We run sack filling and palletizing lines under contract in feed, cement and fertiliser plants, and we pay for our own repairs. We need a palletizing robot arm with its stand and sack gripper, to take over stacking by hand.

1. 300 machines a year, at about €65,000 each without control cabinet and fence.
2. Carry 160 kg on the tool flange, gripper included, at 2.9 m from the machine's centre.
3. Handle dusty paper and woven sacks of 25 to 50 kg, up to 450 mm wide and 50 to 180 mm thick. They lie on our existing tables, with 50 mm rollers at 80 mm pitch.
4. Fetch empty pallets of 1,200 × 1,000 mm and up to 30 kg.
5. Stack 500 sacks an hour over two shifts, with a quarter turn between table and pallet.
6. Serve two lines, with pallets all round. Pallet centres are 1.7 m from the machine's centre, their decks 0.3 m above the floor. Finished stacks are 2.0 m high.
7. Keep the tool within 0.3° of level.
8. Tool flange to ISO 9409-1-125-6-M10, for our other grippers.
9. Our supplies are 400 V three-phase, 24 V and air at 6 bar.
10. If power or air fails, neither arm nor sack may fall. If the control fails at full speed and load, every axis must still come to a mechanical end. ISO 10218-1 applies.
11. Halls are dusty, at 5 to 40 °C.
12. Motors and cables must be renewable with the arm on its stand. No single lift over 2,200 kg.
13. The maker builds heavy machinery and has an iron foundry. Its largest mill has 635 mm of vertical travel, and no single tool should cost over €10,000.

---

**Where the sacks have to go**

The rating includes the gripper. I allow 105 kg for it, which leaves 55 kg for a 50 kg sack. At 2.9 m the payload alone tips the waist with 160 × 9.81 × 2.9 = 4.6 kN m.

A gripper that opens sideways must let go above the neighbouring sacks, so the last ones of a 2.0 m stack are released at about 2.0 m. The gripper hangs 0.55 m below the flange, so the flange must stand at 2.55 m, out to a radius of about 2.1 m. An arm on the floor would reach only 2.41 m there. I put it on a pedestal 1,000 mm high. The bottom layer needs the flange at 0.85 m, where it still covers radii from 1.07 to 2.38 m.

A gantry could do this too, but it would have to span both lines and every pallet place. A jointed arm needs one footing. Its links are 950 and 1,650 mm, with the shoulder 188 mm out from the waist.

**Level without a motor**

A driven tilt axis would need a fifth motor, reducer and servo channel. At this price I use rods instead. One parallelogram holds a rocker at the elbow parallel to the frame, and a second holds the wrist parallel to the rocker. The cost is stiffness. The lower rod is bowed round the shoulder motor, so it would give under load; its tube has a 12.7 mm wall, and the rocker's web is 56 mm deep. I also set the anchor pin 0.5 mm high and shorten the rod to match, which lifts the wrist's nose toward full lean, where the load pulls it down.

The upper arm's drive could sit at the elbow. Reducer and motor parts weigh at least 64 kg, which would add 64 × 9.81 × 0.89 = 560 N m to the lower arm's axis. I put it at the shoulder, where it turns a crank. A drive rod and a 370 mm tail complete the third parallelogram, and the crank carries the counterweight.

**Torque at each axis**

*Lower arm.* At 70° lean the payload asks for 160 × 9.81 × 0.893 = 1,400 N m. With the links I estimate 4,600. A 24 N m motor through 185:1 at 85% gives 3,750 N m rated and 10,500 peak, so it can't hold that alone for long. Two nested springs pull the elbow with about 7.2 kN on a 295 mm lever, or 2.1 kN m, and leave 2,500. The reducer is rated at 4,400.

*Upper arm.* It has the same motor and reducer. Behind the counterweight I estimate 1,500 N m at most.

*Waist.* I estimate 1,500 kg m² with full load at 2.1 m. A quarter turn in 1.6 s needs 2.45 rad/s², or 3,700 N m, against 7,450 peak. Two swings in a 7.2 s cycle make 3,700 × √(3.2/7.2) = 2,470 N m RMS, against 2,700 rated. The hollow gear set bears 3,100. A crossed-roller ring of 350 × 540 mm takes all the tipping.

*Tool.* 4 N m through 81:1 gives 260 N m rated. For roughly 20 kg m² that is 13 rad/s².

The three main motors are alike, so one spare covers them. Reducers, bearings, windings, brakes, resolvers, cylinders and valves are bought.

**Picking a sack off rollers**

Suction leaks on dusty woven sacks, and a side clamp relies on friction. I lift from below with two jaws of eight 15.9 mm stainless fingers at 80 mm pitch, which pass the 30 mm roller gaps. Each jaw's shaft stands over the middle of its fingers, so weight hardly turns it. In a fast swing I estimate that the sack pushes a jaw open with 220 N m. Air gives 1,178 N × 104 mm = 123, so the cylinders also have 2,000 N end locks, worth 208 more. Without air 208 can't hold 220, and hooks that grip a pallet stand in mid-stroke, where no lock holds them. So a non-return valve in the valve block's feed keeps the gripper's air when the supply fails. At rest the valves lead that air to the closing sides of jaws and hooks. A pressure switch behind it makes the controller stop the arm under 4.5 bar, where a jaw still holds 123 × 4.5 / 6 + 208 = 300 N m. A hand vent lets the air out for repairs. A press plate steadies the sack. Two pairs of hooks, tied to swing as mirror images, centre the pallets.

**Iron where it must be stiff**

At 300 a year patterns pay, and the maker pours iron. Base, turntable, frame, arms, crank, drive rod and rocker are ductile iron sand castings, mostly with 1.5° draft and 3 mm on machined faces. Welded arms would need much fitting and straightening. Just ahead of the elbow the upper arm is a box about 169 × 162 mm with 9 mm walls. Tool and wrist bend it with about 3.3 kN m on 282 cm³, or 12 MPa, so stiffness sizes it. The wrist housing is cast aluminium, because it rides at the end of the arm. Its two pins are pressed in 0.07 and 0.09 mm tight, to hold when warm.

Pivot pins and elbow shafts are turned from 42CrMo4. Motor housings are sawn from extruded sections, whose dies are cheap tools. Covers and brackets are laser-cut sheet, the gripper's deck and beams laser-cut aluminium. The pedestal is welded from square tube; its three turned pads go in last, held by a jig.

The long links need a longer table than most mills have. They are machined on a portal mill, and the bearing seats of lower arm and rods are then ground.

**Stopping a runaway**

At full reach and 125°/s the waist holds about 6.1 kJ. A fixed stop would cost part of the turn, so a tab on the frame pushes a pin in a swinging lever, which comes up against polyurethane sleeves. The pin is unhardened S355 and bends from about 122 kN (18,200 mm³ × 335 MPa / 50 mm). Alone, it would have to bend through 6.1 kJ / 6.1 kN m = 1 rad, and with only 15 mm of it behind the tab it may slip off first. So the sleeves' share has to be worked out before sleeves and pin are tested together. If they don't take all of that energy, the pin must be thicker and longer, with lever, posts and tab to match. Polyurethane buffers end the lower arm's swing both ways, the upper arm's upward, and the angle between the arms both ways. Each pair is sized for its axis's energy at full speed, between the arms 1.4 kJ in 804 cm³, and has still to be tested.

**Cables through a turning waist**

The waist motor stands 130 mm off the axis, which leaves room for a tube of 50.8 mm bore. Below it, 3.35 m of conduit lies as a flat spiral on an acetal liner, so turning bends the cables and hardly twists them. The harness parts at plugs in the frame and on the wrist, so the hard-worked tool loop can be changed alone.

**Building and mending it**

Turntable, gear set, ring, frame and base are screwed together first and bolted to the pedestal with three M30. Then come the waist motor, near shoulder reducer, lower arm with crank, near motor, far reducer with its motor, counterweight, drive rod, upper arm, rocker, levelling rods, balancer, wrist and gripper. The waist motor comes out through the frame's top window, and the others unbolt from outside. The waist harness is reached through a deck hatch, the connector window and a lid under the base. Fifteen nipples feed the pivots, waist ring and balancer bush.

**Against the brief**

1. Price: not costed. The unpowered level wrist, three equal main motors, two equal shoulder reducers and the plain welded pedestal serve it.
2. 160 kg: met on holding torque. Reach: met, with 188 + 950 × sin 70° + 1,650 × cos 5° + 175 = 2,899 mm at the arms' 155° limit. That is 1 mm under a figure given to 0.1 m.
3. Sacks: met. There is 533 mm between the side plates' screw heads, and 29 to 204 mm under those of the press plate.
4. Pallets: size met, with 1,144 mm between the open hooks. Grip: to be tested, emergency stops included. In a fast swing a pallet would pull with 30 × 1.96² × 1.7 = 196 N, and the hooks hold about 130. So the controller halves speed and acceleration while they hold one. Starting then pulls with 30 × 1.23 × 1.7 = 63 N, and turning with 30 × 0.98² × 1.7 = 49 N. Just as it reaches full speed both act, with up to 80 N.
5. 500 an hour: to be tested, slow pallet swings included; the waist has an estimated 9% in hand. Life over two shifts isn't shown, and has to be worked out for reducers and bearings.
6. Places and stack height: met, with ±180° at the waist.
7. Level: estimated within 0.2°, to be tested.
8. and 9. Flange: met, with six M10 on a 125 mm circle, an 80 mm recess and a 10 mm dowel hole. Supplies: met, with 400 V motors, 24 V brakes and valves, and cylinders reckoned at 6 bar.
10. Power or air loss: to be tested. On kept air at 4.5 bar the two hook cylinders give 2 × 884 N × 39.6 mm = 70 N m. A pallet's weight takes about 23 of that, and the rest holds 47 / 0.54 = 87 N, against 80 in its slow swing. But if the power fails too, the waist's brake stops it with at least 32 × 2,700 / 24 = 3,600 N m, or 2.4 rad/s², and the pallet pulls with at least 30 × 2.4 × 1.7 = 122 N. Valves also leak, and once that air has gone the pallet drops. So the hook cylinders need rod locks. How long it stays up without them is to be tested, and nobody may pass the fence before it has been set down. Every motor has a brake, and a shoulder brake holds 32 × 185 = 5,900 N m. Mechanical ends: missed for the tool's rotation, which only the controller limits. It turns through 600°, so it needs a stop with a trailing ring, worked out for ½ × 20 × 5.24² = 275 J. Downward, the upper arm is stopped only by its angle to the lower arm, which can lie beyond its 85° range. The lower arm sweeps the space round the crank, so a buffer on a post, bolted to the frame's near cheek, must catch the counterweight just past 85°; its place and strength have to be worked out. The waist's stop shows no margin yet and is to be worked out and tested; conformity to ISO 10218-1 is to be tested too.
11. Dust and heat: to be tested.
12. Service on the stand: to be tested for the waist motor, which has little room to tilt out under the crank (if it sticks, the frame's box and window must be lengthened); otherwise met. Heaviest lift: met, about 1,950 kg for the arm.
13. Mill: missed. The frame is about 850 × 660 mm and needs a boring mill elsewhere. Do you accept that, and its price? Tool costs: not costed.

Two weak spots remain in the cables. At +180° the spiral bends on a radius of about 67 mm, tight for its conduit, and the tool loop flexes hard at the ends of its range. The spiral needs a wider inner turn and the loop a new length or path, and both must then pass a bending test.

The model below doesn't yet have the tool's stop, the buffer for the upper arm's fall or the hooks' rod locks. I can't release it until all three are in, price and tools are costed, the waist's stop and the cables have passed, the gripper has held sack and pallet with its supply cut off, and you have accepted the boring mill.

design.py (build123d, millimetres) builds the pieces and their assembly, and ends with product, the parts list, where each made piece names the folder of its shop programs. Its other words: bodies: what moves as one, the first standing still; joins: how the copies of a body hold; joints: a tree, each at 0 in the pose drawn; stops: copies that meet at the end of a range; loops: pins that close a linkage; couples: gears, screws, belts and cables; followers: pushed along until they touch; springs: their two ends; order: each copy with the way it comes from, and how far; show: about six seconds of the product at work; stands: false if it is held, hung or bolted down; mounted: what a wall, door or bench holds; pushed: stays until it is moved on; yearly: how many are made in a year; spec: the ratings, loads, sizes and flows of such a product; drives: what moves each axis; tools: tool points with their payload; harnesses: wires and cables with their ends, holds and runs, cut to length. Part 1 of 6:

FILE: design.py
"""Four-axis sack palletizer, 160 kg at 2.9 m, on its pedestal and with its sack gripper."""
import math
from collections import defaultdict, namedtuple
from contextlib import contextmanager

from build123d import *


# ---------------------------------------------------------------- axes and links
PEDESTAL_HEIGHT = 1000
SHOULDER = (188, 900)  # out from the waist axis, up from the base's underside
LOWER_ARM, UPPER_ARM, CRANK_ARM = 950, 1650, 370
LEVER_ARM, LEVER_ANGLE = 330, 57  # front arm of the rocker, and lever of the wrist
ANCHOR_ARM = 240  # rear arm of the rocker, and anchor on the frame
BALANCER_RISE = 295  # balancer's pin above the shoulder
FLANGE_OUT, FLANGE_DOWN = 175, 170
WAIST, LEAN, DROOP, TWIST = 75, 18, 30, -20
WAIST_RANGE, LEAN_RANGE, DROOP_RANGE, TWIST_RANGE = (-180, 180), (-70, 70), (-28, 85), (-300, 300)

# ---------------------------------------------------------------- works standards
DRAFT, STOCK = 1.5, 3  # sand castings: degrees, and metal left on machined faces
PRESS, BEARING_FIT, SLIP, SPIGOT_PLAY = 0.05, 0.01, 0.05, 0.03  # on the shaft's diameter
TIGHT_SEAT, RUBBER_GRIP = 0.03, 0.3  # an N7 bore under its size; a seal's coat over its bore
PITCH = {3: 0.5, 4: 0.7, 5: 0.8, 6: 1, 8: 1.25, 10: 1.5, 12: 1.75, 16: 2, 20: 2.5, 30: 3.5}
FINE_PITCH = 1.5  # glands, sockets, plugs and locknuts
CLEARANCE = {3: 3.4, 4: 4.5, 5: 5.5, 6: 6.6, 8: 9, 10: 11, 12: 13.5, 16: 17.5, 20: 22, 30: 33}  # ISO 273
COUNTERBORE = {4: 8, 5: 10, 6: 11, 8: 15, 10: 18, 12: 20, 16: 26, 20: 33}
SHEET = 3.04  # covers
GAUGE_PIN = 10  # passes two holes when an axis stands at its zero

Holes = namedtuple("Holes", "plane points d depth kind sink pitch run_out", defaults=("drill", None, None, 1))
Seat = namedtuple("Seat", "plane steps cored", defaults=(0,))  # steps: (diameter, depth), widest first
Facing = namedtuple("Facing", "plane d bore height", defaults=(0, STOCK + 2))  # d: a diameter, or length and width
Turning = namedtuple("Turning", "start outside inside edge", defaults=((), 0.5))  # (diameter, up to z) in turn


def polar(r, angle, about=(0, 0)):
    return about[0] + r * math.cos(math.radians(angle)), about[1] + r * math.sin(math.radians(angle))


def ring_of(count, d, first=0, about=(0, 0)):
    return [polar(d / 2, first + 360 * k / count, about) for k in range(count)]


def four(x, y, about=(0, 0)):
    return [(about[0] + i * x, about[1] + j * y) for i, j in ((1, 1), (-1, 1), (-1, -1), (1, -1))]


def level(z, way=1, at=(0, 0)):
    """A face square to Z that looks up (1) or down (-1)."""
    return Plane((*at, z), (1, 0, 0), (0, 0, way))


def flank(at, angle, z=0):
    """A face parallel to Z that looks toward angle; its own y runs along Z."""
    return Plane((*at, z), (*polar(1, angle + 90), 0), (*polar(1, angle), 0))


def tapped(plane, points, m, depth, pitch=None):
    return Holes(plane, points, m, depth, "tap", None, pitch or PITCH[m])


def cleared(plane, points, m, depth, sunk=0):
    return Holes(plane, points, CLEARANCE[m], depth, "drill", (COUNTERBORE[m], sunk) if sunk else None)


def reamed(plane, points, d, depth):
    return Holes(plane, points, d, depth, "ream")


def jig_reamed(plane, points, d, depth):
    """Reamed to the bottom in a drill jig."""
    return reamed(plane, points, d, depth)._replace(run_out=0)


def gauge_hole(plane, p, depth):
    return jig_reamed(plane, [p], GAUGE_PIN, depth)


def grease_way(plane, depth, d=3):
    """The thread of a grease nipple, and the drilling behind it."""
    return [tapped(plane, [(0, 0)], 6, 8), Holes(plane, [(0, 0)], d, depth)]


def grease_outlet(plane, depth):
    """The thread of a relief valve behind a bearing: old grease leaves there, and no pressure builds up on seal or cap."""
    return grease_way(plane, depth, 4.5)


def rebate(ring):
    """The first step of a seat: it holds an O-ring, which the flange squeezes by a fifth."""
    return ring[0] + 2.6 * ring[1], 0.8 * ring[1]


def pilot(holes):
    """Diameter and full depth of the drill that comes first."""
    if holes.kind == "tap":
        return round(holes.d - holes.pitch + 0.001, 1), holes.depth + 2 * holes.pitch
    if holes.kind == "ream":
        return (holes.d - 0.2 if holes.d <= 13 else math.ceil(holes.d * 2 - 1) / 2), holes.depth + holes.run_out
    return holes.d, holes.depth


def flat_drill(d):
    return d > 25


# ---------------------------------------------------------------- features
def spun(profile, plane=Plane.XY):
    """A solid of revolution about the plane's normal, from (radius, height) or (radius, height, fillet)."""
    with BuildPart() as part:
        with BuildSketch(Plane.XZ) as section:
            if any(len(p) > 2 for p in profile):
                add(belt(corners([(*p, 0)[:3] for p in profile])))
            else:
                Polygon(*[p for p, q in zip(profile, profile[1:] + profile[:1]) if math.dist(p, q) > 1e-6], align=None)
        revolve(section.sketch, Axis.Z)
    return plane.location * part.part


def corners(points):
    """The circles that round a polygon's corners (x, y, radius)."""
    if sum(a[0] * b[1] - a[1] * b[0] for a, b in zip(points, points[1:] + points[:1])) < 0:
        points = points[::-1]
    circles = []
    for before, (x, y, r), after in zip(points[-1:] + points[:-1], points, points[1:] + points[:1]):
        u, v = ((Vector(p[:2]) - Vector(x, y)).normalized() for p in (before, after))
        centre = Vector(x, y) + (u + v) * (r / u.cross(v).length if r else 0)
        circles.append((centre.X, centre.Y, math.copysign(r, v.cross(u).Z)))
    return circles


def oblong(x0, x1, y0, y1, r):
    return corners([(x0, y0, r), (x1, y0, r), (x1, y1, r), (x0, y1, r)])


def window(half, rim=0):
    return oblong(-half[0] - rim, half[0] + rim, -half[1] - rim, half[1] + rim, 12)


def belt(circles, grow=0):
    """The outline drawn tight round circles (x, y, radius), anticlockwise; a negative radius is a hollow."""
    wheels = [(Vector(x, y), r + grow) for x, y, r in circles]
    pairs = list(zip(wheels, wheels[1:] + wheels[:1]))
    normals = [math.degrees(math.atan2((b - a).Y, (b - a).X) - math.acos((p - q) / (b - a).length)) for (a, p), (b, q) in pairs]
    edges = []
    for ((a, p), (b, q)), comes, goes in zip(pairs, normals[-1:] + normals[:-1], normals):
        wrap = (goes - comes) % 360 if p > 0 else -((comes - goes) % 360)
        if p:
            edges.append(Edge.make_three_point_arc(*(a + Vector(polar(p, comes + wrap * t)) for t in (0, 0.5, 1))))
        edges.append(Edge.make_line(a + Vector(polar(p, goes)), b + Vector(polar(q, goes))))
    return Face(Wire(edges))


def prism(circles, z0, z1, plane=Plane.XY):
    return plane.location * Solid.extrude(Pos(0, 0, z0) * belt(circles), (0, 0, z1 - z0))


def pad(circles, z0, z1, edge=0, taper=DRAFT, grow=0):
    """A cast pad that narrows from z0 to z1, where its edge is rounded."""
    way = 1 if z1 > z0 else -1
    with BuildPart() as part:
        with BuildSketch(Plane.XY.offset(z0)) as outline:
            add(belt(circles, grow))
        extrude(outline.sketch, abs(z1 - z0), dir=(0, 0, way))
        draft(part.faces().sort_by(Axis.Z)[1:-1], level(z0, way), taper)
        if edge:
            fillet(part.faces().sort_by(Axis.Z)[-1 if way > 0 else 0].edges(), edge)
    return part.part


def slab(circles, z0, z1, edge=0, parting=0, taper=DRAFT, grow=0):
    """Two pads back to back on the mould's parting."""
    return pad(circles, parting, z1, edge, taper, grow) + pad(circles, parting, z0, edge, taper, grow)


def faired(rows, x):
    """The row at x, on curves that pass through the given rows and never overshoot them."""
    rates = [[(v - u) / (b[0] - a[0]) for u, v in zip(a, b)] for a, b in zip(rows, rows[1:])]
    slopes = [rates[0], *([2 * p * q / (p + q) if p * q > 0 else 0 for p, q in zip(a, b)] for a, b in zip(rates, rates[1:])), rates[-1]]
    k = max(i for i, row in enumerate(rows[:-1]) if row[0] <= x)
    h = rows[k + 1][0] - rows[k][0]
    t = (x - rows[k][0]) / h
    return [(1 + 2 * t) * (1 - t) ** 2 * a + t * (1 - t) ** 2 * h * p + t * t * (3 - 2 * t) * b + t * t * (t - 1) * h * q
            for a, b, p, q in zip(rows[k], rows[k + 1], slopes[k], slopes[k + 1])]


def beam(rows, x0, x1, wall=0):
    """A cast box section lofted along X through rows (x, y from, y to, half width, corner); with wall, the room in it."""
    count, sections = max(round((x1 - x0) / 130), 3), []
    for k in range(count + 1):
        x, y0, y1, half, r = faired(rows, x0 + (x1 - x0) * k / count)
        y0, y1, half, r = y0 + wall, y1 - wall, half - wall, max(r - wall, 6)
        lean = half * math.tan(math.radians(DRAFT))
        outline = [(y0, 0, 0), (y0 + lean, -half, r), (y1 - lean, -half, r), (y1, 0, 0), (y1 - lean, half, r), (y0 + lean, half, r)]
        sections.append(Plane.YZ.offset(x) * belt(corners(outline)))
    with BuildPart() as part:
        loft(sections)
    return part.part


def contour(start, steps, edge, way=1):
    """The (radius, z) outline of stepped diameters, each outer corner chamfered; way is -1 in a bore."""
    points, radii = [], [d / 2 for d, _ in steps]
    for k, (r, (_, end)) in enumerate(zip(radii, steps)):
        inner_edge = 0 if way < 0 and r < 17 else edge  # the steps of narrow bores are drilled
        cuts = [min(inner_edge, max(way * (r - radii[n]) / 2, 0)) if 0 <= n < len(radii) else edge for n in (k - 1, k + 1)]
        a, b = (c if r and c >= 0.2 else 0 for c in cuts)
        points += [(r - way * a, start), (r, start + a), (r, end - b), (r - way * b, end)]
        start = end
    return [p for p, q in zip(points, points[1:] + [None]) if p != q]


def turned(t):
    """A turned body along Z."""
    inside = t.inside or [(0, t.outside[-1][1])]
    return spun(contour(t.start, t.outside, t.edge) + contour(t.start, inside, t.edge, -1)[::-1])


def sleeve(d, bore, z0, z1):
    return spun([(bore / 2, z0), (d / 2, z0), (d / 2, z1), (bore / 2, z1)])


def machine(*cuts):
    """Takes faces, seats and holes out of the piece that is being built."""
    waste = defaultdict(list)
    for cut in cuts:
        if isinstance(cut, Facing) and isinstance(cut.d, tuple):
            tools = [prism([(*p, 0) for p in four(cut.d[0] / 2, cut.d[1] / 2)], 0, cut.height, cut.plane)]
        elif isinstance(cut, Facing):
            tools = [cut.plane.location * sleeve(cut.d, cut.bore, 0, cut.height)]
        elif isinstance(cut, Seat):
            r, tops = cut.steps[0][0] / 2, [0.5] + [depth for _, depth in cut.steps]
            walls = [p for (d, depth), top in zip(cut.steps, tops) for p in ((d / 2, -top), (d / 2, -depth))]
            tools = [spun([(0, STOCK), (r, STOCK), (r, 0.01), (r + 0.51, 0.01), *walls, (0, -tops[-1])], cut.plane)]
        else:
            d, depth = pilot(cut)
            mouth, sunk = cut.sink or (cut.d, 0)
            point = 0 if flat_drill(d) else 0.3 * d
            shoulder = [(mouth / 2, -sunk), (cut.d / 2, -sunk)] if sunk else []
            hole = spun([(0, 2), (mouth / 2, 2), *shoulder, (cut.d / 2, -cut.depth), (d / 2, -cut.depth), (d / 2, -depth), (0, -depth - point)])
            tools = [cut.plane.location * Pos(*p) * hole for p in cut.points]
        waste[type(cut)] += tools
    for tools in waste.values():
        add(tools, mode=Mode.SUBTRACT)


def blend(part, body, radius):
    """Adds a body to the casting that is being built, with a fillet where the two meet."""
    before = part.part
    add(body)
    seams = [e for e in new_edges(before, body, combined=part.part) if e.length > 0.01]
    fillet(seams, radius)


# ---------------------------------------------------------------- base: Z up from its underside, X toward its front bolt
DRUM_R, DRUM_TOP, DRUM_RIM, DRUM_WALL, DECK = 461, 295, 14, 16, 20  # the rim stands so high that the tray's screws clear a floor
FOOT_CIRCLE, FOOT_HEIGHT, FOOT_REACH, FOOT_HALF = 960, 97, 525, 76
FOOT_ANGLES = (0, 120, 240)
FOOT_WASHER = 56  # ISO 7089, M30
FOOT_BOLTS = ring_of(3, FOOT_CIRCLE)
SLEEVE_D, SLEEVE_DEPTH = 45, 12  # locating sleeves
RING_BORE, RING_D, RING_WIDTH = 350, 540, 45  # crossed roller ring RU445, tapped and given its grease holes to order
RING_SEAT = DRUM_TOP - RING_WIDTH
RING_OUTER_BOLTS, RING_INNER_BOLTS = ring_of(24, 505, 7.5), ring_of(24, 385, 7.5)
WELL_FLOOR, WELL_WALL = 160, 36  # seat of the waist reducer's carrier
CARRIER_BOLTS = [polar(100, group + a) for group in FOOT_ANGLES for a in (-18, 0, 18)]
CARRIER_PILOT, WAIST_DRAIN = 160, polar(100, 40)
PANEL_FACE = Plane((-466, 0, 125), (0, -1, 0), (-math.cos(math.radians(DRAFT)), 0, math.sin(math.radians(DRAFT))))
PANEL_WINDOW, HATCH_WINDOW = (150, 70), (34, 72)  # half sizes
COVER_SCREWS = {w: four(w[0] + 11, w[1] + 11) for w in (PANEL_WINDOW, HATCH_WINDOW)}
HATCH_ANGLES, HATCH_R = (60, 300), 366
# One clip gathers the leads beside the connector window; the other holds the outer end of the cable spiral, on a ledge straight under a hatch
BASE_CLIP_ANGLES, LEDGE_R, LEDGE_TOP = (210, HATCH_ANGLES[1]), 382, 32
BASE_CLIPS = [level(104, -1, polar(410, BASE_CLIP_ANGLES[0])), level(LEDGE_TOP, 1, polar(LEDGE_R, BASE_CLIP_ANGLES[1]))]
LEDGE = [(*polar(r, BASE_CLIP_ANGLES[1] + a), corner) for r, a, corner in ((LEDGE_R + 16, 0, 30), (446, -5, 6), (446, 5, 6))]
EARTH_PAD, EARTH_SCREWS = level(150, -1, (-325, 60)), [(x, 0) for x in range(-45, 46, 18)]  # bare metal, a screw for each wire
TRAY_SCREWS = ring_of(6, 2 * DRUM_R - DRUM_WALL, 30)
STOP_PIVOT, STOP_ARM, STOP_SWING, STOP_R, STOP_SLEEVE_D = (-350, 0), 85, 35, 46, 110  # the waist's swinging stop pin
STOP_BUFFERS = [polar(STOP_R + STOP_SLEEVE_D / 2, s * (90 - STOP_SWING), polar(STOP_ARM, s * (180 - STOP_SWING), STOP_PIVOT)) for s in (1, -1)]
STOP_POSTS, STOP_POST_D, STOP_POST_ROOT, STOP_BOSS = [STOP_PIVOT, *STOP_BUFFERS], 50, 45, 76
BASE_FEET = [Facing(level(0, -1, p), 120, 0, STOCK + 1) for p in FOOT_BOLTS]
BOLT_SEATS = [Facing(level(FOOT_HEIGHT, 1, p), FOOT_WASHER + 6) for p in FOOT_BOLTS]
BASE_SLEEVES = [Seat(level(0, -1, p), [(SLEEVE_D, SLEEVE_DEPTH)], CLEARANCE[30]) for p in FOOT_BOLTS[1:]]
BASE_EARTH = Facing(EARTH_PAD, (120, 40))
BASE_ABOVE = [
    Facing(level(RING_SEAT), RING_D, 436, 9), Facing(level(WELL_FLOOR), 280, 110),
    Seat(level(WELL_FLOOR), [(CARRIER_PILOT, 10)], 112)]
STOP_SEATS = [Seat(level(DRUM_TOP, 1, p), [(STOP_POST_D, STOP_POST_ROOT)]) for p in STOP_POSTS]
WAIST_ZERO = (345, 0)
BASE_HOLES = [
    Holes(level(FOOT_HEIGHT + STOCK), FOOT_BOLTS, CLEARANCE[30], FOOT_HEIGHT + 10),
    cleared(level(RING_SEAT - WELL_WALL, -1), RING_OUTER_BOLTS, 12, WELL_WALL + 5, 2),
    cleared(level(WELL_FLOOR - WELL_WALL, -1), CARRIER_BOLTS, 16, WELL_WALL + 5, 2),
    *[tapped(Plane(Rot(0, 0, a) * Pos(HATCH_R, 0, DRUM_TOP)), COVER_SCREWS[HATCH_WINDOW], 8, DECK + 4) for a in HATCH_ANGLES],
    tapped(PANEL_FACE, COVER_SCREWS[PANEL_WINDOW], 6, 13), *[tapped(face, [(0, 0)], 6, 14) for face in BASE_CLIPS],
    tapped(EARTH_PAD.offset(STOCK), EARTH_SCREWS, 6, 14 + STOCK), tapped(level(DRUM_RIM, -1), TRAY_SCREWS, 6, 15),
    Holes(level(WELL_FLOOR + STOCK), [WAIST_DRAIN], 24, WELL_WALL + 5), gauge_hole(level(DRUM_TOP), WAIST_ZERO, 12),
    tapped(level(DRUM_TOP - STOP_POST_ROOT), STOP_POSTS, 16, STOP_BOSS - STOP_POST_ROOT + 5)]


def foot_pad(angle=0, grow=0):
    return [(*polar(s * 12, angle + 90, polar(FOOT_CIRCLE / 2 - 2, angle)), 43 + grow) for s in (-1, 1)]


def base_outside():
    slope = math.tan(math.radians(DRAFT))
    with BuildPart() as foot:
        add(pad(oblong(420, FOOT_REACH, -FOOT_HALF, FOOT_HALF, 0), DRUM_RIM, DRUM_TOP - 12))
        add(prism(corners([(FOOT_REACH + 5, FOOT_HEIGHT - 10, 0), (600, DRUM_TOP, 0), (446, DRUM_TOP, 0)]), -90, 90, Plane.XZ), mode=Mode.SUBTRACT)
        fillet([e for e in foot.edges() if e.center().X > 460 and e.center().Z > DRUM_RIM + 1], 8)
        add(pad(foot_pad(), DRUM_RIM, -STOCK, taper=5))
    pocket = pad(oblong(430, 600, -54, 54, 20), DRUM_TOP + 5, FOOT_HEIGHT + STOCK, 6)
    with BuildPart() as part:
        add(spun([(0, DRUM_RIM), (DRUM_R, DRUM_RIM), (DRUM_R - slope * DRUM_TOP, DRUM_TOP, 10), (284, DRUM_TOP, 3), (282, RING_SEAT + 7, 3),
                  (267.5, RING_SEAT + 7), (267, RING_SEAT + STOCK), (228, RING_SEAT + STOCK), (226, 236, 4), (186, 236, 6),
                  (182, WELL_FLOOR - 5, 8), (134, WELL_FLOOR - 5), (132, WELL_FLOOR + STOCK), (0, WELL_FLOOR + STOCK)]))
        rear = PANEL_FACE.origin.X - slope * (PANEL_FACE.origin.Z - DRUM_RIM)
        add(pad(oblong(rear, -380, -196, 196, 16), DRUM_RIM, 232, 10))
        add([Rot(0, 0, a) * foot.part for a in FOOT_ANGLES])
        add([Rot(0, 0, a) * pocket for a in FOOT_ANGLES], mode=Mode.SUBTRACT)
    return part.part


def base_room():
    """Under the deck, between the ribs, up the cable hole and out at the connector window."""
    inner, under = DRUM_R - DRUM_WALL, RING_SEAT - WELL_WALL
    with BuildPart() as part:
        add(spun([(0, DRUM_RIM - 1), (inner, DRUM_RIM - 1), (inner - 7, DRUM_TOP - DECK, 10), (303, DRUM_TOP - DECK, 8), (300, under, 12),
                  (206, under, 8), (202, WELL_FLOOR - WELL_WALL, 16), (56, WELL_FLOOR - WELL_WALL, 8), (56, WELL_FLOOR + 30), (0, WELL_FLOOR + 30)]))
        add([Rot(0, 0, a) * prism(oblong(418, 480, -70, 70, 24), -10, DRUM_TOP) for a in FOOT_ANGLES], mode=Mode.SUBTRACT)
        add([Rot(0, 0, a) * prism(oblong(190, 460, -8, 8, 2), 130, DRUM_TOP) for foot in FOOT_ANGLES for a in (foot - 30, foot, foot + 30)], mode=Mode.SUBTRACT)
        add([Rot(0, 0, a) * prism(oblong(400, 444, -74, 74, 6), DRUM_RIM - 1, FOOT_HEIGHT - 20) for a in FOOT_ANGLES])
        add([Pos(BASE_CLIPS[0].origin) * sleeve(26, 0, 0, DRUM_TOP), pad(LEDGE, DRUM_RIM + 1, LEDGE_TOP, 4)], mode=Mode.SUBTRACT)
        add([Pos(*p) * sleeve(STOP_POST_D + 40, 0, DRUM_TOP - STOP_BOSS, DRUM_TOP) for p in STOP_POSTS], mode=Mode.SUBTRACT)
        add(prism(oblong(-56, 56, -10, 10, 6), -130, STOCK, EARTH_PAD), mode=Mode.SUBTRACT)
        add(prism(window(PANEL_WINDOW), -70, 30, PANEL_FACE))
        add([Rot(0, 0, a) * Pos(HATCH_R, 0) * prism(window(HATCH_WINDOW), DRUM_TOP - 40, DRUM_TOP + 25) for a in HATCH_ANGLES])
    return part.part


def foot_holes():
    return [Pos(*p) * sleeve(28, 0, -15, FOOT_HEIGHT + 15) for p in FOOT_BOLTS]


def make_base():
    with BuildPart() as part:
        add(base_outside())
        add([base_room(), *foot_holes()], mode=Mode.SUBTRACT)
        machine(*BASE_HOLES, *BASE_FEET, *BOLT_SEATS, *BASE_SLEEVES, BASE_EARTH, *BASE_ABOVE, *STOP_SEATS)
    return part.part


# ---------------------------------------------------------------- turntable: heights as on the base, X along the arm
TABLE_UNDER, TABLE_PARTING, TABLE_TOP = 270, 375, 393  # the frame parts here so that the motor's seat can be cut
TABLE_R, COLLAR_R, LAND_D, LAND_TOP = 316, 258, 434, 309
WAIST_MOTOR_X, WAIST_MOTOR_SEAT = 130, 350
MAIN_SPIGOT, MAIN_BOLTS = 114.3, ring_of(4, 200, 45)
PLATE_RING, WAIST_RING, MOTOR_RING, WRIST_RING, WRIST_MOTOR_RING = (286, 4), (290, 3), (115, 2), (133, 2), (80, 2)  # O-rings: bore, cord
TUBE_D, SPACER_SEAT = 70, 333
WAIST_CASE_D, WAIST_CASE_BOLTS = 290, ring_of(12, 318, 15)
NECK_BOLTS, NECK_DOWELS = ring_of(16, 570, 11.25), ring_of(2, 570, 90)
TABLE_BELOW = [
    Facing(level(TABLE_UNDER, -1), 370, 210), Facing(level(SPACER_SEAT, -1), 84, 0, STOCK),
    Facing(level(DRUM_TOP, -1), 452, RING_BORE - SPIGOT_PLAY, DRUM_TOP - TABLE_UNDER + 1),
    Facing(level(LAND_TOP - 1, -1), 536, LAND_D, LAND_TOP - DRUM_TOP),
    Seat(level(TABLE_UNDER, -1), [rebate(WAIST_RING), (WAIST_CASE_D, 9)], 224),
    tapped(level(TABLE_UNDER, -1), WAIST_CASE_BOLTS, 12, 27), tapped(level(DRUM_TOP, -1), RING_INNER_BOLTS, 12, 27)]
TABLE_RIM = [Facing(level(TABLE_TOP), 2 * TABLE_R + 8, 466), jig_reamed(level(TABLE_TOP), NECK_DOWELS, 12, 22)]
TABLE_ABOVE = [
    Facing(level(WAIST_MOTOR_SEAT, 1, (WAIST_MOTOR_X, 0)), (168, 168), 0), Facing(level(WAIST_MOTOR_SEAT), 100, 0),
    Seat(level(WAIST_MOTOR_SEAT, 1, (WAIST_MOTOR_X, 0)), [rebate(MOTOR_RING), (MAIN_SPIGOT, 6), (68, 66)]),
    Seat(level(WAIST_MOTOR_SEAT), [(TUBE_D, 22)]),
    tapped(level(WAIST_MOTOR_SEAT, 1, (WAIST_MOTOR_X, 0)), MAIN_BOLTS, 12, 22)]  # two open into the gear case above its grease; their screws are set in sealant
TABLE_OUTLET = Plane((0, COLLAR_R + 4, 322), (-1, 0, 0), (0, *polar(1, -DRAFT)))  # grease that is pumped in at the drain leaves here
RING_GREASE_ANGLES, RING_GREASE_R = (60, 120), 208
RING_NIPPLES = [flank(polar(COLLAR_R - 1.5, a), a, 324) for a in RING_GREASE_ANGLES]
TABLE_GREASE = [tapped(TABLE_OUTLET, [(0, 0)], 16, 16, FINE_PITCH), Holes(TABLE_OUTLET, [(0, 0)], 13.5, 154),
                *[holes for face in RING_NIPPLES for holes in grease_way(face, COLLAR_R - RING_GREASE_R, 4.5)],
                *[Holes(level(DRUM_TOP - STOCK, -1, polar(RING_GREASE_R, a)), [(0, 0)], 6, 36) for a in RING_GREASE_ANGLES]]
TABLE_BRACKET = tapped(level(WAIST_MOTOR_SEAT - 3), [(-130, 20), (-130, -20)], 6, 16)
TABLE_HOLES = [cleared(level(TABLE_PARTING, -1), NECK_BOLTS, 12, 24, 2), *TABLE_GREASE, TABLE_BRACKET,
               cleared(level(TABLE_PARTING, -1), ring_of(4, 596, 45), 8, 24), Holes(level(TABLE_TOP + STOCK), ring_of(4, 596, 45), 18, 10)]  # the last four hold it on its fixture


def turntable_casting():
    floor, top = WAIST_MOTOR_SEAT - 3, TABLE_TOP + STOCK
    with BuildPart() as part:
        add(spun([(0, SPACER_SEAT - STOCK), (40, SPACER_SEAT - STOCK), (40.5, 332), (112, 332, 5),
                  (114, TABLE_UNDER - STOCK), (178, TABLE_UNDER - STOCK), (179, DRUM_TOP - STOCK),
                  (220, DRUM_TOP - STOCK), (221, LAND_TOP), (COLLAR_R - 2, LAND_TOP, 5), (COLLAR_R, TABLE_PARTING, 6), (TABLE_R, TABLE_PARTING),
                  (TABLE_R - 1, top), (246, top), (244, floor, 4), (0, floor)]))
        outlet = TABLE_OUTLET.origin.Y + (TABLE_PARTING - TABLE_OUTLET.origin.Z) * math.tan(math.radians(DRAFT))
        add(pad(oblong(-20, 20, COLLAR_R - 11, outlet, 4), TABLE_PARTING, LAND_TOP + 1))
        add(pad(oblong(WAIST_MOTOR_X - 83, WAIST_MOTOR_X + 83, -83, 83, 12), floor - 1, WAIST_MOTOR_SEAT + STOCK))
        add(spun([(0, floor - 1), (49, floor - 1), (48, WAIST_MOTOR_SEAT + STOCK), (0, WAIST_MOTOR_SEAT + STOCK)]))
    return part.part


def make_turntable():
    with BuildPart() as part:
        add(turntable_casting())
        machine(*TABLE_HOLES, *TABLE_RIM, *TABLE_ABOVE, *TABLE_BELOW)
    return part.part


# ---------------------------------------------------------------- frame: X forward, Y up, Z along the shoulder toward the near side
UPRIGHT = Plane((0, 0, 0), (1, 0, 0), (0, 1, 0))
DISC_R, DISC_TOP, NECK_R, FRAME_WALL = 320, 413, 250, 16
BOX_FLOOR, BOX_TOP, BOX_FRONT, BOX_REAR = 500, 680, 315, -200
SLOPE_ANGLE, SLOPE_TOP = 36, -10  # the rear of the box falls away under the crank
CHEEK_IN, CHEEK_POCKET, CHEEK_OUT, CHEEK_PAD, CHEEK_RING = 228, 260, 284, 312, 330
CHEEK_BOSS = (-66, 650)
CHEEK_R, RECESS_D, RECESS_FLOOR, MAIN_CASE_D = 240, 404, 280, 330
MAIN_CASE_BOLTS = ring_of(16, 371, 11.25)
LIFTING_EYES = [(352, 1108), (-78, 1005)]
ANCHOR = (SHOULDER[0] - ANCHOR_ARM, SHOULDER[1])
ANCHOR_SEAT, ANCHOR_BOSS = 318, (58, 14)  # a boss behind the anchor grips the rest of the pin's root
ANCHOR_SCREWS, ANCHOR_DOWELS = [(8, 44), (-44, 0), (8, -44)], [(-28, 34), (-28, -34)]
BALANCER_PIN, BALANCER_LUG, LUG_INNER = (SHOULDER[0], SHOULDER[1] + BALANCER_RISE), 244, 184
PIN_D, PIN_ROOT, PIN_GROOVE = 35, 40, 30  # a rod pin is pressed in, and a set screw's dog stands in the groove round its root


def pin_lock(at, angle, z, r):
    """The thread of that set screw, from r outside the pin's axis."""
    return tapped(flank(polar(r, angle, at), angle, z), [(0, 0)], 8, r - PIN_GROOVE / 2 + 2)


LUG_LOCK = pin_lock(BALANCER_PIN, 90, PIN_ROOT / 2 - BALANCER_LUG, 46)
CHEEK_GLAND, CHEEK_PANEL = (150, 590), CHEEK_PAD - 5  # the motor's cables come out of a shallow oblong recess
CHEEK_THREAD = 36  # an M23 power plug passes it; the signal cable follows with its crimped contacts, and then gets its plug's housing
CHEEK_HOLLOW = corners([(-82, 640, 10), (-14, BOX_TOP + 8, 10), (305, BOX_TOP + 8, 10), (352, 765, 10), (190, 850, 10), (20, 985, 10), (-82, 965, 10)])
FRAME_UNDER = flank((0, TABLE_TOP), -90)
TOP_FACE, FRONT_FACE = flank((148, BOX_TOP), 90), flank((BOX_FRONT, 590), 0)
SLOPE_FACE = flank(polar(117, 180 + SLOPE_ANGLE, (SLOPE_TOP, BOX_TOP)), 90 + SLOPE_ANGLE)
TOP_WINDOW, FRONT_WINDOW, SLOPE_WINDOW = (134, 96), (52, 170), (76, 172)  # half sizes; the waist motor, turned a quarter, tilts out backward through the first
COVER_SCREWS |= {w: four(w[0] + 11, w[1] + 11) for w in (TOP_WINDOW, FRONT_WINDOW, SLOPE_WINDOW)}
ARM_BUFFER, WEIGHT_BUFFER = 63, 80  # as high as they are wide; a pair takes up its axis's energy at full speed
LUG_R, LUG_ANGLE, LUG_TILT, OVERRUN = 216, 63, 5, 0.5  # where the lower arm's lugs meet their buffers, so many degrees beyond the range
LUG_MEETS = LEAN_RANGE[1] + OVERRUN + LUG_ANGLE
SHOULDER_BUFFERS = [flank(polar(LUG_R, 90 - i * LUG_MEETS, SHOULDER), 90 - i * (LUG_MEETS + LUG_TILT - 90), j * 150).offset(-ARM_BUFFER) for i in (1, -1) for j in (1, -1)]
ANVIL, ANVIL_ANGLE, ANVIL_Z = (-222, 452), 137.5, 182  # square to the counterweight's way; they end axis 3 upward
TAB_UNDER, TAB_THICK, TAB_HALF, TAB_REACH = 395, 40, 21, 485  # meets the waist's stop pin near its top
TAB_SIDE = [(195, 145, 10), (265, 130, 10), (400, TAB_HALF, 40), (TAB_REACH, TAB_HALF, 18)]
ARM_ZERO, CRANK_ZERO = (166, 135), (-214, 0)  # gauge holes in the far cheek, from the shoulder
FRAME_TOOLING = [p for a in (22.5, 45) for p in four(*polar(371 / 2, a), SHOULDER)]  # fixture holes
DISC_TOOLING = [polar(302, 180 + a) for a in (-60, -53, -23, -16, -7, 0, 7, 16, 23, 53, 60)]
FRAME_BELOW = [Facing(FRAME_UNDER, 2 * DISC_R + 8, 456), tapped(FRAME_UNDER, NECK_BOLTS, 12, 30), jig_reamed(FRAME_UNDER, NECK_DOWELS, 12, 13)]
FRAME_HOLES = [*[tapped(face, COVER_SCREWS[w], 6, 13) for face, w in ((TOP_FACE, TOP_WINDOW), (FRONT_FACE, FRONT_WINDOW), (SLOPE_FACE, SLOPE_WINDOW))],
               *[tapped(level(s * CHEEK_PANEL, s, CHEEK_GLAND), [(0, 0)], CHEEK_THREAD, 28, FINE_PITCH) for s in (1, -1)],
               *[tapped(face, [(0, 0)], 12, 22) for face in SHOULDER_BUFFERS], LUG_LOCK, gauge_hole(UPRIGHT.offset(TAB_UNDER).reverse(), WAIST_ZERO, TAB_THICK + 2),
               *[gauge_hole(level(-CHEEK_RING, -1, (SHOULDER[0] + x, SHOULDER[1] + y)), (0, 0), CHEEK_RING - CHEEK_IN + 1) for x, y in (ARM_ZERO, CRANK_ZERO)],
               *[Holes(level(s * (RECESS_FLOOR + STOCK), s, p), [(0, 0)], *size) for size in ((CLEARANCE[8], 60), (18, 10)) for s in (1, -1) for p in FRAME_TOOLING],
               cleared(FRAME_UNDER.offset(STOCK), DISC_TOOLING, 8, 30), Holes(FRAME_UNDER.offset(STOCK), DISC_TOOLING, 18, 10)]


def cheek_cuts(side):
    floor = level(side * RECESS_FLOOR, side, SHOULDER)
    return [Facing(floor, RECESS_D - 5, MAIN_CASE_D - 14), Seat(floor, [(MAIN_CASE_D, RECESS_FLOOR - CHEEK_IN + 2)], MAIN_CASE_D - 2 * STOCK),
            tapped(floor, MAIN_CASE_BOLTS, 12, 29)]


FRAME_NEAR = [*cheek_cuts(1), Facing(level(ANCHOR_SEAT, 1, ANCHOR), 132, 0, 16), Seat(level(ANCHOR_SEAT, 1, ANCHOR), [(ANCHOR_BOSS[0] + 1, ANCHOR_BOSS[1] + 1)]),
              tapped(level(ANCHOR_SEAT, 1, ANCHOR), ANCHOR_SCREWS, 12, 26), reamed(level(ANCHOR_SEAT, 1, ANCHOR), ANCHOR_DOWELS, 12, 16)]
FRAME_FAR = [*cheek_cuts(-1), Facing(level(-BALANCER_LUG, -1, BALANCER_PIN), 72), Seat(level(-BALANCER_LUG, -1, BALANCER_PIN), [(PIN_D, 44)])]


def cheek():
    """The near cheek; the far one is its mirror image."""
    with BuildPart() as part:
        add(pad([(-108, BOX_FLOOR + 20, 20), (BOX_FRONT - 22, BOX_FLOOR + 20, 20), (BOX_FRONT + 100, 640, -100), (*SHOULDER, CHEEK_R - 6),
                 (455, 1045, -60), (*LIFTING_EYES[0], 44), (270, 1200, -74), (*SHOULDER, CHEEK_R - 6), (*LIFTING_EYES[1], 50)], CHEEK_IN, CHEEK_OUT, 10))
        add(pad([(50, BOX_FLOOR + 42, 36), (262, BOX_FLOOR + 42, 36), (*SHOULDER, CHEEK_R - 12)], CHEEK_IN, CHEEK_PAD, 14))
        add(spun([(0, CHEEK_IN), (CHEEK_R + 1, CHEEK_IN), (CHEEK_R - 2, CHEEK_RING, 16), (0, CHEEK_RING)], level(0, 1, SHOULDER)))
        add(spun([(0, CHEEK_OUT - 5), (36, CHEEK_OUT - 5), (34, CHEEK_OUT + 14, 8), (0, CHEEK_OUT + 14)], level(0, 1, CHEEK_BOSS)))
        add(pad(oblong(CHEEK_GLAND[0] - 45, CHEEK_GLAND[0] + 105, CHEEK_GLAND[1] - 38, CHEEK_GLAND[1] + 38, 30), CHEEK_PAD + 1, CHEEK_PANEL, 0, 20), mode=Mode.SUBTRACT)
        add(prism(CHEEK_HOLLOW, CHEEK_IN, CHEEK_POCKET) - prism([(*SHOULDER, 199), (150, BOX_TOP, 10), (226, BOX_TOP, 10)], 0, CHEEK_OUT), mode=Mode.SUBTRACT)
    return part.part


def frame_box():
    foot = (BOX_REAR, BOX_TOP - (SLOPE_TOP - BOX_REAR) * math.tan(math.radians(SLOPE_ANGLE)))
    return corners([(BOX_REAR, BOX_FLOOR + 4, 10), (BOX_FRONT, BOX_FLOOR + 4, 10), (BOX_FRONT, BOX_TOP, 10), (SLOPE_TOP, BOX_TOP, 20), (*foot, 14)])


def buffer_seat(face):
    """A wedge that stands on the box and against the cheek."""
    (x, y, z), fore, side = face.origin, math.copysign(1, face.z_dir.X), math.copysign(1, face.origin.Z)
    foot, crest = (tuple(face.from_local_coords((fore * t, 0)))[:2] for t in (-ARM_BUFFER / 2, ARM_BUFFER / 2 + 3))
    outline = [(*foot, 2), (*crest, 4), (x - fore * 75, BOX_TOP - 12, 0), (x + fore * 10, BOX_TOP - 12, 0)]
    return prism(corners(outline), z - side * (ARM_BUFFER - 1) / 2, side * CHEEK_IN)


def frame_middle():
    """What stands between the cheeks: neck, stop tab, box, buffer seats, anvils and the balancer's lug."""
    with BuildPart() as part:
        add(spun([(0, TABLE_TOP - STOCK), (DISC_R, TABLE_TOP - STOCK), (DISC_R, DISC_TOP, 5), (NECK_R, DISC_TOP + 5, 10),
                  (NECK_R, BOX_FLOOR + 22, 20), (0, BOX_FLOOR + 22)], UPRIGHT))
        add(UPRIGHT.location * pad(corners(TAB_SIDE + [(x, -y, r) for x, y, r in TAB_SIDE[::-1]]), TAB_UNDER, TAB_UNDER + TAB_THICK, 4))
        add(prism(frame_box(), -CHEEK_IN, CHEEK_IN))
        add([buffer_seat(face) for face in SHOULDER_BUFFERS])
        above_disc = prism(oblong(-DISC_R, 0, DISC_TOP - 8, BOX_TOP, 0), -DISC_R, DISC_R)
        add([flank(ANVIL, ANVIL_ANGLE, s * ANVIL_Z).location * sleeve(WEIGHT_BUFFER, 0, -100, 0) & above_disc for s in (1, -1)])
        add(pad([(*BALANCER_PIN, 47), (SHOULDER[0] - 70, SHOULDER[1] + 188, 14), (SHOULDER[0] + 70, SHOULDER[1] + 188, 14)], -LUG_INNER, -BALANCER_LUG + 4))
        add(spun([(0, 200), (33.5, 200), (32, BALANCER_LUG + STOCK), (0, BALANCER_LUG + STOCK)], level(0, -1, BALANCER_PIN)))
    return part.part


def frame_outside():
    recess = spun([(0, RECESS_FLOOR + STOCK), (RECESS_D / 2, RECESS_FLOOR + STOCK), (RECESS_D / 2 + 2, CHEEK_RING + 5), (0, CHEEK_RING + 5)], level(0, 1, SHOULDER))
    near = cheek()
    with BuildPart() as part:
        add([frame_middle(), near, near.mirror(Plane.XY)])
        add(spun([(0, CHEEK_OUT - 20), (66, CHEEK_OUT - 20), (63, ANCHOR_SEAT + STOCK), (0, ANCHOR_SEAT + STOCK)], level(0, 1, ANCHOR)))
        add([recess, recess.mirror(Plane.XY)], mode=Mode.SUBTRACT)
    return part.part


def frame_room():
    """Holds the waist motor, the measuring board and the harness."""
    with BuildPart() as part:
        add(UPRIGHT.location * sleeve(2 * (NECK_R - FRAME_WALL), 0, TABLE_TOP - 20, BOX_FLOOR + 6))
        add(prism(oblong(-150, 228, -165, 165, 90), BOX_FLOOR, BOX_FLOOR + 30, UPRIGHT))
        add(prism(corners([(-178, BOX_FLOOR + 20, 4), (BOX_FRONT - 20, BOX_FLOOR + 20, 10), (BOX_FRONT - 20, BOX_TOP - 20, 10),
                           (SLOPE_TOP + 6, BOX_TOP - 20, 10), (-178, BOX_FLOOR + 33, 4)]), -CHEEK_IN + 16, CHEEK_IN - 16))
        add(prism(corners([(-105, BOX_FLOOR + 26, 10), (288, BOX_FLOOR + 26, 10), (288, BOX_TOP - 24, 10), (0, BOX_TOP - 24, 10), (-105, 580, 10)]), -CHEEK_POCKET, CHEEK_POCKET))
        add(prism(oblong(50, 262, BOX_FLOOR + 32, BOX_TOP - 32, 24), -CHEEK_PAD + 22, CHEEK_PAD - 22))
        for face, half in ((TOP_FACE, TOP_WINDOW), (FRONT_FACE, FRONT_WINDOW), (SLOPE_FACE, SLOPE_WINDOW)):
            add(prism(window(half), -26, 1, face))
    return part.part


def frame_bores(reach=CHEEK_RING):
    return Pos(*SHOULDER) * sleeve(MAIN_CASE_D - 2 * STOCK, 0, -reach, reach)


def frame_eyes(reach=CHEEK_OUT + 1):
    return [Pos(*p) * sleeve(42, 0, -reach, reach) for p in LIFTING_EYES]


def make_frame():
    with BuildPart() as part:
        add(frame_outside())
        add([frame_room(), frame_bores(), *frame_eyes()], mode=Mode.SUBTRACT)
        machine(*FRAME_HOLES, *FRAME_BELOW, *FRAME_NEAR, *FRAME_FAR)
    return part.part


# ---------------------------------------------------------------- lower arm: X from shoulder to elbow, Y toward its back
LOWER_ROWS = [(0, -152, 136, 164, 22), (150, -163, 176, 164, 22), (300, -158, 183, 162, 22), (450, -147, 152, 157, 22),
              (600, -126, 112, 155, 22), (740, -106, 85, 159, 22), (850, -92, 79, 164, 22), (LOWER_ARM, -76, 76, 164, 22)]
LOWER_HALF, LOWER_GAP, LOWER_WALL = 175, 116, 14
HUB_R, EAR_R = 172, 87
BOX_START, BOX_END = 250, 770  # its back is a channel, in which crank, rod and tail nest
LEG_BEARING = (240, 300, 28)  # 61848-2RS
ELBOW_BEARING = (70, 110, 25)  # 32014 X
ELBOW_SHOULDER, CAGE_ROOM, ELBOW_SEAL = 126, 5, (80, 100, 7)  # the cage stands out beyond the cup's back face
SEAL_LIP = ELBOW_SHOULDER - CAGE_ROOM - ELBOW_SEAL[2]
EAR_BOSS = SEAL_LIP - 3
LOWER_GLANDS = [flank((BOX_START, -80), 180, 84), flank((BOX_END, -52), 0)]
LOWER_TOOLING = [(215, 110), (205, -60), (825, 35), (825, -50)]  # fixture holes
# The channel's floor rises to a ridge with a pair of buffers on each slope. Shoes on the crank meet one pair as the upper arm falls, and shoes on the tail the other:
# 1.4 kJ in 804 cm3, over a stroke of 36 or 5.6 degrees
FOLD, SHOE_OUT, SHOE_THICK, CHANNEL_Z, RIDGE_WALL = 25, 80, 26, 68, 30  # the first: the least angle between the arms
RIDGE_SLOPE = FOLD - OVERRUN
RIDGE_SEAT = polar(SHOE_OUT + WEIGHT_BUFFER, RIDGE_SLOPE - 90, polar(CRANK_ARM, RIDGE_SLOPE))
CHANNEL_BUFFERS = [flank((x, RIDGE_SEAT[1]), 90 + i * RIDGE_SLOPE, j * CHANNEL_Z) for x, i in ((RIDGE_SEAT[0], 1), (LOWER_ARM - RIDGE_SEAT[0], -1)) for j in (1, -1)]
ELBOW_NIPPLES = [flank((LOWER_ARM + EAR_R - 4, 0), 0, s * 158) for s in (1, -1)]
LOWER_HOLES = [*[tapped(face, [(0, 0)], 32, 22, FINE_PITCH) for face in LOWER_GLANDS], *[tapped(face, [(0, 0)], 12, 22) for face in CHANNEL_BUFFERS],
               *[cleared(level(s * 164, s, p), [(0, 0)], 8, 52) for s in (1, -1) for p in LOWER_TOOLING],
               *[holes for face in ELBOW_NIPPLES for holes in grease_way(face, 31)], gauge_hole(level(3 - LOWER_HALF, -1, (ARM_ZERO[1], -ARM_ZERO[0])), (0, 0), 16)]


def ear_cuts(side):
    face = level(side * LOWER_HALF, side, (LOWER_ARM, 0))
    return [Facing(face, 2 * EAR_R + 4, 80), Seat(face, [(ELBOW_BEARING[1] - TIGHT_SEAT, LOWER_HALF - ELBOW_SHOULDER), (ELBOW_SEAL[1], LOWER_HALF - SEAL_LIP)], 92)]


LOWER_NEAR = [Facing(level(LOWER_HALF), 2 * HUB_R + 4, 140), Seat(level(LOWER_HALF), [(CARRIER_PILOT, 10)], 146),
              tapped(level(LOWER_HALF), CARRIER_BOLTS, 16, 39), *ear_cuts(1)]
LOWER_FAR = [Facing(level(-LOWER_HALF, -1), 2 * HUB_R + 4, 270), Seat(level(-LOWER_HALF, -1), [(LEG_BEARING[1] - TIGHT_SEAT, 36)], 282), *ear_cuts(-1)]


def barrel(at, r, half, edge=6):
    """A drafted boss through the parting."""
    tip = r - half * math.tan(math.radians(DRAFT))
    return spun([(0, -half), (tip, -half, edge), (r, 0), (tip, half, edge), (0, half)], level(0, 1, at))


def lug_outline(way):
    """A lug on the arm's back (1) or front (-1), whose flat face meets a buffer."""
    middle, along = polar(LUG_R, LUG_ANGLE), LUG_ANGLE + LUG_TILT
    tip = polar(ARM_BUFFER / 2 + 4, along, middle)
    return corners([(x, way * y, r) for x, y, r in ((*polar(-60, along, middle), 6), (*tip, 6), (*polar(32, along - 90, tip), 16), (190, 135, 10))])


def lower_arm_outside():
    with BuildPart() as part:
        add(beam(LOWER_ROWS, 0, LOWER_ARM))
        add(Rot(0, 0, 180) * barrel((0, 0), HUB_R, LOWER_HALF + STOCK))
        add(barrel((LOWER_ARM, 0), EAR_R, LOWER_HALF + STOCK))
        add([pad(lug_outline(i), j * LOWER_GAP, j * (LOWER_HALF - 3), 4, grow=0.8) for i in (1, -1) for j in (1, -1)])
    return part.part


def ridge(wall=0):
    """Its foot toward the elbow, its crest and its other foot; with wall, those of the room under it."""
    start = polar(wall, RIDGE_SLOPE - 90, RIDGE_SEAT)
    x, y = polar(-0.7 * WEIGHT_BUFFER - wall / 2, RIDGE_SLOPE, start)
    return [(LOWER_ARM - x, y, 8), (LOWER_ARM / 2, y + (LOWER_ARM / 2 - x) * math.tan(math.radians(RIDGE_SLOPE)), 40), (x, y, 20)]


def lower_arm_waist():
    """The closed box that is left between the two forks and the channel."""
    return prism(corners([(120, -300, 0), (BOX_END, -300, 0), (BOX_END, -5, 10), (622, 22, 20), *ridge(),
                          (BOX_START, -25, 10), (BOX_START, -140, 12), (120, -146, 6)]), -LOWER_HALF, LOWER_HALF)


def lower_arm_room():
    with BuildPart() as part:
        add(beam(LOWER_ROWS, BOX_START, BOX_END, LOWER_WALL))
        add(prism(corners([(BOX_START + 16, -300, 0), (BOX_END - 16, -300, 0), (BOX_END - 16, -16, 6), (630, 6, 10), *ridge(RIDGE_WALL),
                           (BOX_START + 16, -38, 6)]), -LOWER_HALF, LOWER_HALF), mode=Mode.INTERSECT)
        add(prism(oblong(-34, 34, -80, 30, 24), -30, 10, flank((BOX_START, -82), 180)))
        add(prism(oblong(-36, 36, -60, 60, 30), -30, 10, flank((692, 9), 80)))
    return part.part


def lower_arm_bores(reach=LOWER_HALF + 10):
    return [sleeve(146, 0, 0, reach), sleeve(282, 0, -reach, -LOWER_GAP + 1), Pos(LOWER_ARM, 0) * sleeve(92, 0, -reach, reach)]


def lower_arm_gap():
    bosses = [spun([(0, EAR_BOSS), (60, EAR_BOSS), (66, LOWER_GAP + 1), (0, LOWER_GAP + 1)], level(0, s, (LOWER_ARM, 0))) for s in (1, -1)]
    return prism(oblong(-300, 1100, -280, 280, 10), -LOWER_GAP, LOWER_GAP) - [lower_arm_waist(), *bosses]

def make_lower_arm():
    with BuildPart() as part:
        add(lower_arm_outside())
        for hollow in (lower_arm_gap(), lower_arm_room(), *lower_arm_bores()):
            add(hollow, mode=Mode.SUBTRACT)
        machine(*LOWER_HOLES, *LOWER_NEAR, *LOWER_FAR)
    return part.part


# ---------------------------------------------------------------- upper arm: X from elbow to wrist, Y up
UPPER_SIDE = [(-300, 86, 20), (990, 102, 700), (1612, -68, 40), (UPPER_ARM + 10, 34, 24), (1050, 256, 700), (-300, 264, 20)]  # the beam's side view
UPPER_HALF, UPPER_TAPER = 84, 0.9  # half its width at the elbow; degrees by which each side runs in
UPPER_WALL, UPPER_HUB_R, UPPER_HUB_HALF, ELBOW_SOCKET = 9, 80, 106, 42
WRIST_HUB_R, WRIST_HUB_HALF, WRIST_SEAT = 64, 66, 30
WRIST_BEARING, WRIST_ABUTMENT = (50, 80, 20), 72  # 32010 X, and the bore behind its cup that clears its cage
SLOTS = [((392, 188), 0), ((856, 186), 0), ((1407, 56), -18)]
SLOT_LENGTH, SLOT_WIDTH = 104, 52
BULKHEAD = 200
FORK_R, FORK_GAP, FORK_HALF, FORK_BORE = 55, 38, 70, 45
REAR_FACE = flank((-218, 178), 154)
REAR_WINDOW = (42, 52)
COVER_SCREWS[REAR_WINDOW] = four(REAR_WINDOW[0] + 11, REAR_WINDOW[1] + 11)
BULKHEAD_FACE, OUTLET_FACE = flank((BULKHEAD, 175), 180), flank((1215, 222), 22)
ARM_CLIP = level(-UPPER_HUB_HALF, -1, (1535, 0))
GATE_PAD = Facing(level(-76, -1, (625, 178)), 76, 0, 45)  # where it is poured
UPPER_TOOLING = [(-60, 200), (100, 200), (1080, 160), (1300, 88)]  # fixture holes
NOSE_NIPPLE = flank(polar(WRIST_HUB_R - 0.2, -45, (UPPER_ARM, 0)), -45, -12)
NOSE_OUTLETS = [flank(polar(WRIST_HUB_R - 1.3, -45, (UPPER_ARM, 0)), -45, s * 55) for s in (1, -1)]
UPPER_HOLES = [*grease_way(NOSE_NIPPLE, 32), *[holes for face in NOSE_OUTLETS for holes in grease_outlet(face, 25)],
               tapped(REAR_FACE, COVER_SCREWS[REAR_WINDOW], 6, 13), tapped(BULKHEAD_FACE, [(0, 0)], 32, 18, FINE_PITCH),
               tapped(OUTLET_FACE, [(0, 0)], 25, 14, FINE_PITCH), Holes(OUTLET_FACE, [(0, 0)], 23.5, 75), tapped(ARM_CLIP, [(0, 0)], 6, 14),
               *[cleared(level(s * (UPPER_HALF - x * math.tan(math.radians(UPPER_TAPER))), s, (x, y)), [(0, 0)], 8, 14) for s in (1, -1) for x, y in UPPER_TOOLING]]


def fork_cuts(at, side):
    face = level(side * FORK_HALF, side, at)
    return [Facing(face, 100)] + [Seat(face, [(FORK_BORE, 2 * FORK_HALF + STOCK + 1)])] * (side > 0)


def fork_shoes(pin, angle, half):
    """A flat shoe on each cheek of a fork, which looks toward angle and meets a buffer."""
    reach, wide = WEIGHT_BUFFER / 2 + 4, CHANNEL_Z + WEIGHT_BUFFER / 2 - 4
    web = slab(corners([(0, -reach - 2, 14), (SHOE_OUT - 6, 4 - reach, 8), (SHOE_OUT - 6, reach - 4, 8), (0, reach + 2, 14)]), 2 - half, half - 2, 4)
    face = SHOE_OUT + CHANNEL_Z * math.tan(math.radians(DRAFT))
    shoe = slab(oblong(face - SHOE_THICK, face, -reach, reach, 8), -wide, wide, 4)
    return Pos(*pin) * Rot(0, 0, angle) * (web + shoe)


def upper_cuts(side):
    elbow, wrist = level(side * UPPER_HUB_HALF, side), level(side * WRIST_HUB_HALF, side, (UPPER_ARM, 0))
    return [Facing(elbow, 2 * UPPER_HUB_R + 2), Seat(elbow, [(ELBOW_BEARING[0], ELBOW_SOCKET)], 18), tapped(elbow.offset(-ELBOW_SOCKET), [(0, 0)], 20, 40),
            Facing(wrist, 2 * WRIST_HUB_R + 2, 50), Seat(wrist, [(WRIST_BEARING[1] - TIGHT_SEAT, WRIST_SEAT), (WRIST_ABUTMENT, WRIST_SEAT + CAGE_ROOM)], 68),
            *fork_cuts((-CRANK_ARM, 0), side)]


def upper_beam(wall=0):
    """The bent box beam, narrowing toward the wrist; with wall, the room in it."""
    with BuildPart() as half:
        add(pad(corners(UPPER_SIDE), 0, UPPER_HALF + 10, grow=-wall))
        split(bisect_by=Plane(Pos(0, 0, UPPER_HALF - wall) * Rot(0, UPPER_TAPER, 0)), keep=Keep.BOTTOM)
        fillet(half.faces().sort_by(Axis.Z)[-1].edges(), 15 - wall)
        mirror(about=Plane.XY)
    return half.part


def upper_arm_outside():
    with BuildPart() as part:
        add(upper_beam())
        add(prism(oblong(-200, 200, -120, 120, 5), 0, 200, REAR_FACE), mode=Mode.SUBTRACT)
        add(slab([(0, 0, 74), (135, 125, 30), (-140, 125, 30)], -78, 78, 12))
        add(slab([(-CRANK_ARM, 0, FORK_R), (-90, 62, 50)], -64, 64, 12))
        add(barrel((-CRANK_ARM, 0), 44, FORK_HALF + STOCK, 3))
        add(fork_shoes((-CRANK_ARM, 0), -90, 64))
        add(Rot(0, 0, -90) * barrel((0, 0), UPPER_HUB_R, UPPER_HUB_HALF + STOCK))
        add(barrel((UPPER_ARM, 0), WRIST_HUB_R, WRIST_HUB_HALF + STOCK))
        add([spun([(0, 1), (32, 1), (30, -ELBOW_SOCKET), (0, -ELBOW_SOCKET)], level(s * (UPPER_HUB_HALF + STOCK), s)) for s in (1, -1)], mode=Mode.SUBTRACT)
        add(spun([(0, 0), (21, 0, 3), (21, -80), (0, -80)], OUTLET_FACE))
        add(spun([(0, 0), (23, 0), (27, -4), (0, -4)], GATE_PAD.plane))
        add(spun([(0, 0), (13, 0, 2), (19, -60), (0, -60)], ARM_CLIP))
    return part.part


def upper_arm_rooms():
    """Behind the bulkhead, with the cables' way through the hub; and before it, with the three slots."""
    with BuildPart() as rear:
        add(upper_beam(UPPER_WALL))
        split(bisect_by=Plane.YZ.offset(BULKHEAD), keep=Keep.BOTTOM)
        add(prism(oblong(-200, 200, -120, 120, 5), -18, 200, REAR_FACE), mode=Mode.SUBTRACT)
        add(prism(window(REAR_WINDOW), -30, 1, REAR_FACE))
        add(prism(corners([(175, -110, 10), (175, 120, 10), (-135, 120, 10), (-135, 78, 10), (-310, 44, 10), (-310, -110, 10)]), -30, 30))
    with BuildPart() as front:
        add(upper_beam(UPPER_WALL))
        split(bisect_by=Plane.YZ.offset(BULKHEAD + 12))
        split(bisect_by=Plane.YZ.offset(UPPER_ARM - WRIST_HUB_R - 4), keep=Keep.BOTTOM)
        with BuildSketch() as slots:
            for at, angle in SLOTS:
                with Locations(at):
                    SlotOverall(SLOT_LENGTH, SLOT_WIDTH, rotation=angle)
        extrude(slots.sketch, 110, both=True)
    return [rear.part, front.part, Pos(UPPER_ARM, 0) * sleeve(68, 0, -95, 95), prism(oblong(-450, -300, -88, 100, 10), -FORK_GAP, FORK_GAP)
            + prism(corners([(-320, -80, 0), (-170, -80, 0), (-170, -15, 10), (-320, 45, 0)]), -FORK_GAP, FORK_GAP)]


def make_upper_arm():
    with BuildPart() as part:
        add(upper_arm_outside())
        for hollow in upper_arm_rooms():
            add(hollow, mode=Mode.SUBTRACT)
        machine(*UPPER_HOLES, *upper_cuts(1), *upper_cuts(-1))
    return part.part


# ---------------------------------------------------------------- crank and counterweight, as they lie with the upper arm fully raised
CRANK_PIN = polar(CRANK_ARM, 180 - DROOP_RANGE[0])
CRANK_HUB_R, CRANK_HALF = 83, 62
CRANK_BOLTS, CRANK_PILOT = ring_of(12, 124, 15), 80
WEIGHT_SEAT = flank((-575, -290), -90)
WEIGHT_BOLTS = four(70, 108)
CRANK_TOOLING = [cleared(level(s * CRANK_HALF, s, p), [(0, 0)], 8, 26) for s in (1, -1) for p in ((-110, -70), (-185, -65), (-165, -130), (-245, -165), (-398, -215))]  # fixture holes
CRANK_NEAR = fork_cuts(CRANK_PIN, 1)
CRANK_FAR = [*fork_cuts(CRANK_PIN, -1), Facing(level(-FORK_HALF, -1), 170, 50), Seat(level(-FORK_HALF, -1), [(CRANK_PILOT, 10)], 70),
             tapped(level(-FORK_HALF, -1), CRANK_BOLTS, 16, 34), reamed(level(-CRANK_HALF, -1, polar(CRANK_ZERO[0], -DROOP_RANGE[0])), [(0, 0)], GAUGE_PIN, 16)]
CRANK_SOLE = [Facing(WEIGHT_SEAT, (250, 310)), tapped(WEIGHT_SEAT.offset(STOCK), WEIGHT_BOLTS, 20, 40)]


def crank_outside():
    x, y = WEIGHT_SEAT.origin.X, WEIGHT_SEAT.origin.Y
    with BuildPart() as part:
        add(slab([(0, 0, CRANK_HUB_R), (*CRANK_PIN, FORK_R), (-490, -120, -100), (x - 60, y + 32, 24), (x + 100, y + 40, 32), (-306, -184, 60)], -CRANK_HALF, CRANK_HALF, 10))
        add(slab(corners([(x - 112, y - STOCK - 1, 8), (x + 112, y - STOCK - 1, 8), (x + 112, y + 58, 16), (x - 112, y + 52, 16)]), -146, 146, 6, taper=1.1))
        add(barrel(CRANK_PIN, 44, FORK_HALF + STOCK, 3))
        add(fork_shoes(CRANK_PIN, 90 - DROOP_RANGE[0], CRANK_HALF))
        add(spun([(0, 0), (81, 0), (79, -FORK_HALF - STOCK), (0, -FORK_HALF - STOCK)]))
    return part.part


def crank_slot():
    """The drive rod's sweep, and the channel between fork and hub."""
    fan = [(*CRANK_PIN, FORK_R + 6), (*polar(335, 53, CRANK_PIN), 73), (*polar(420, 187, CRANK_PIN), 60)]
    channel = corners([(-104, 40, 10), (-56, -98, 14), (-290, -222, 20), (-420, -240, 20), (-400, -100, 10)])
    return prism(fan, -FORK_GAP, FORK_GAP) + prism(channel, -FORK_GAP, FORK_GAP)
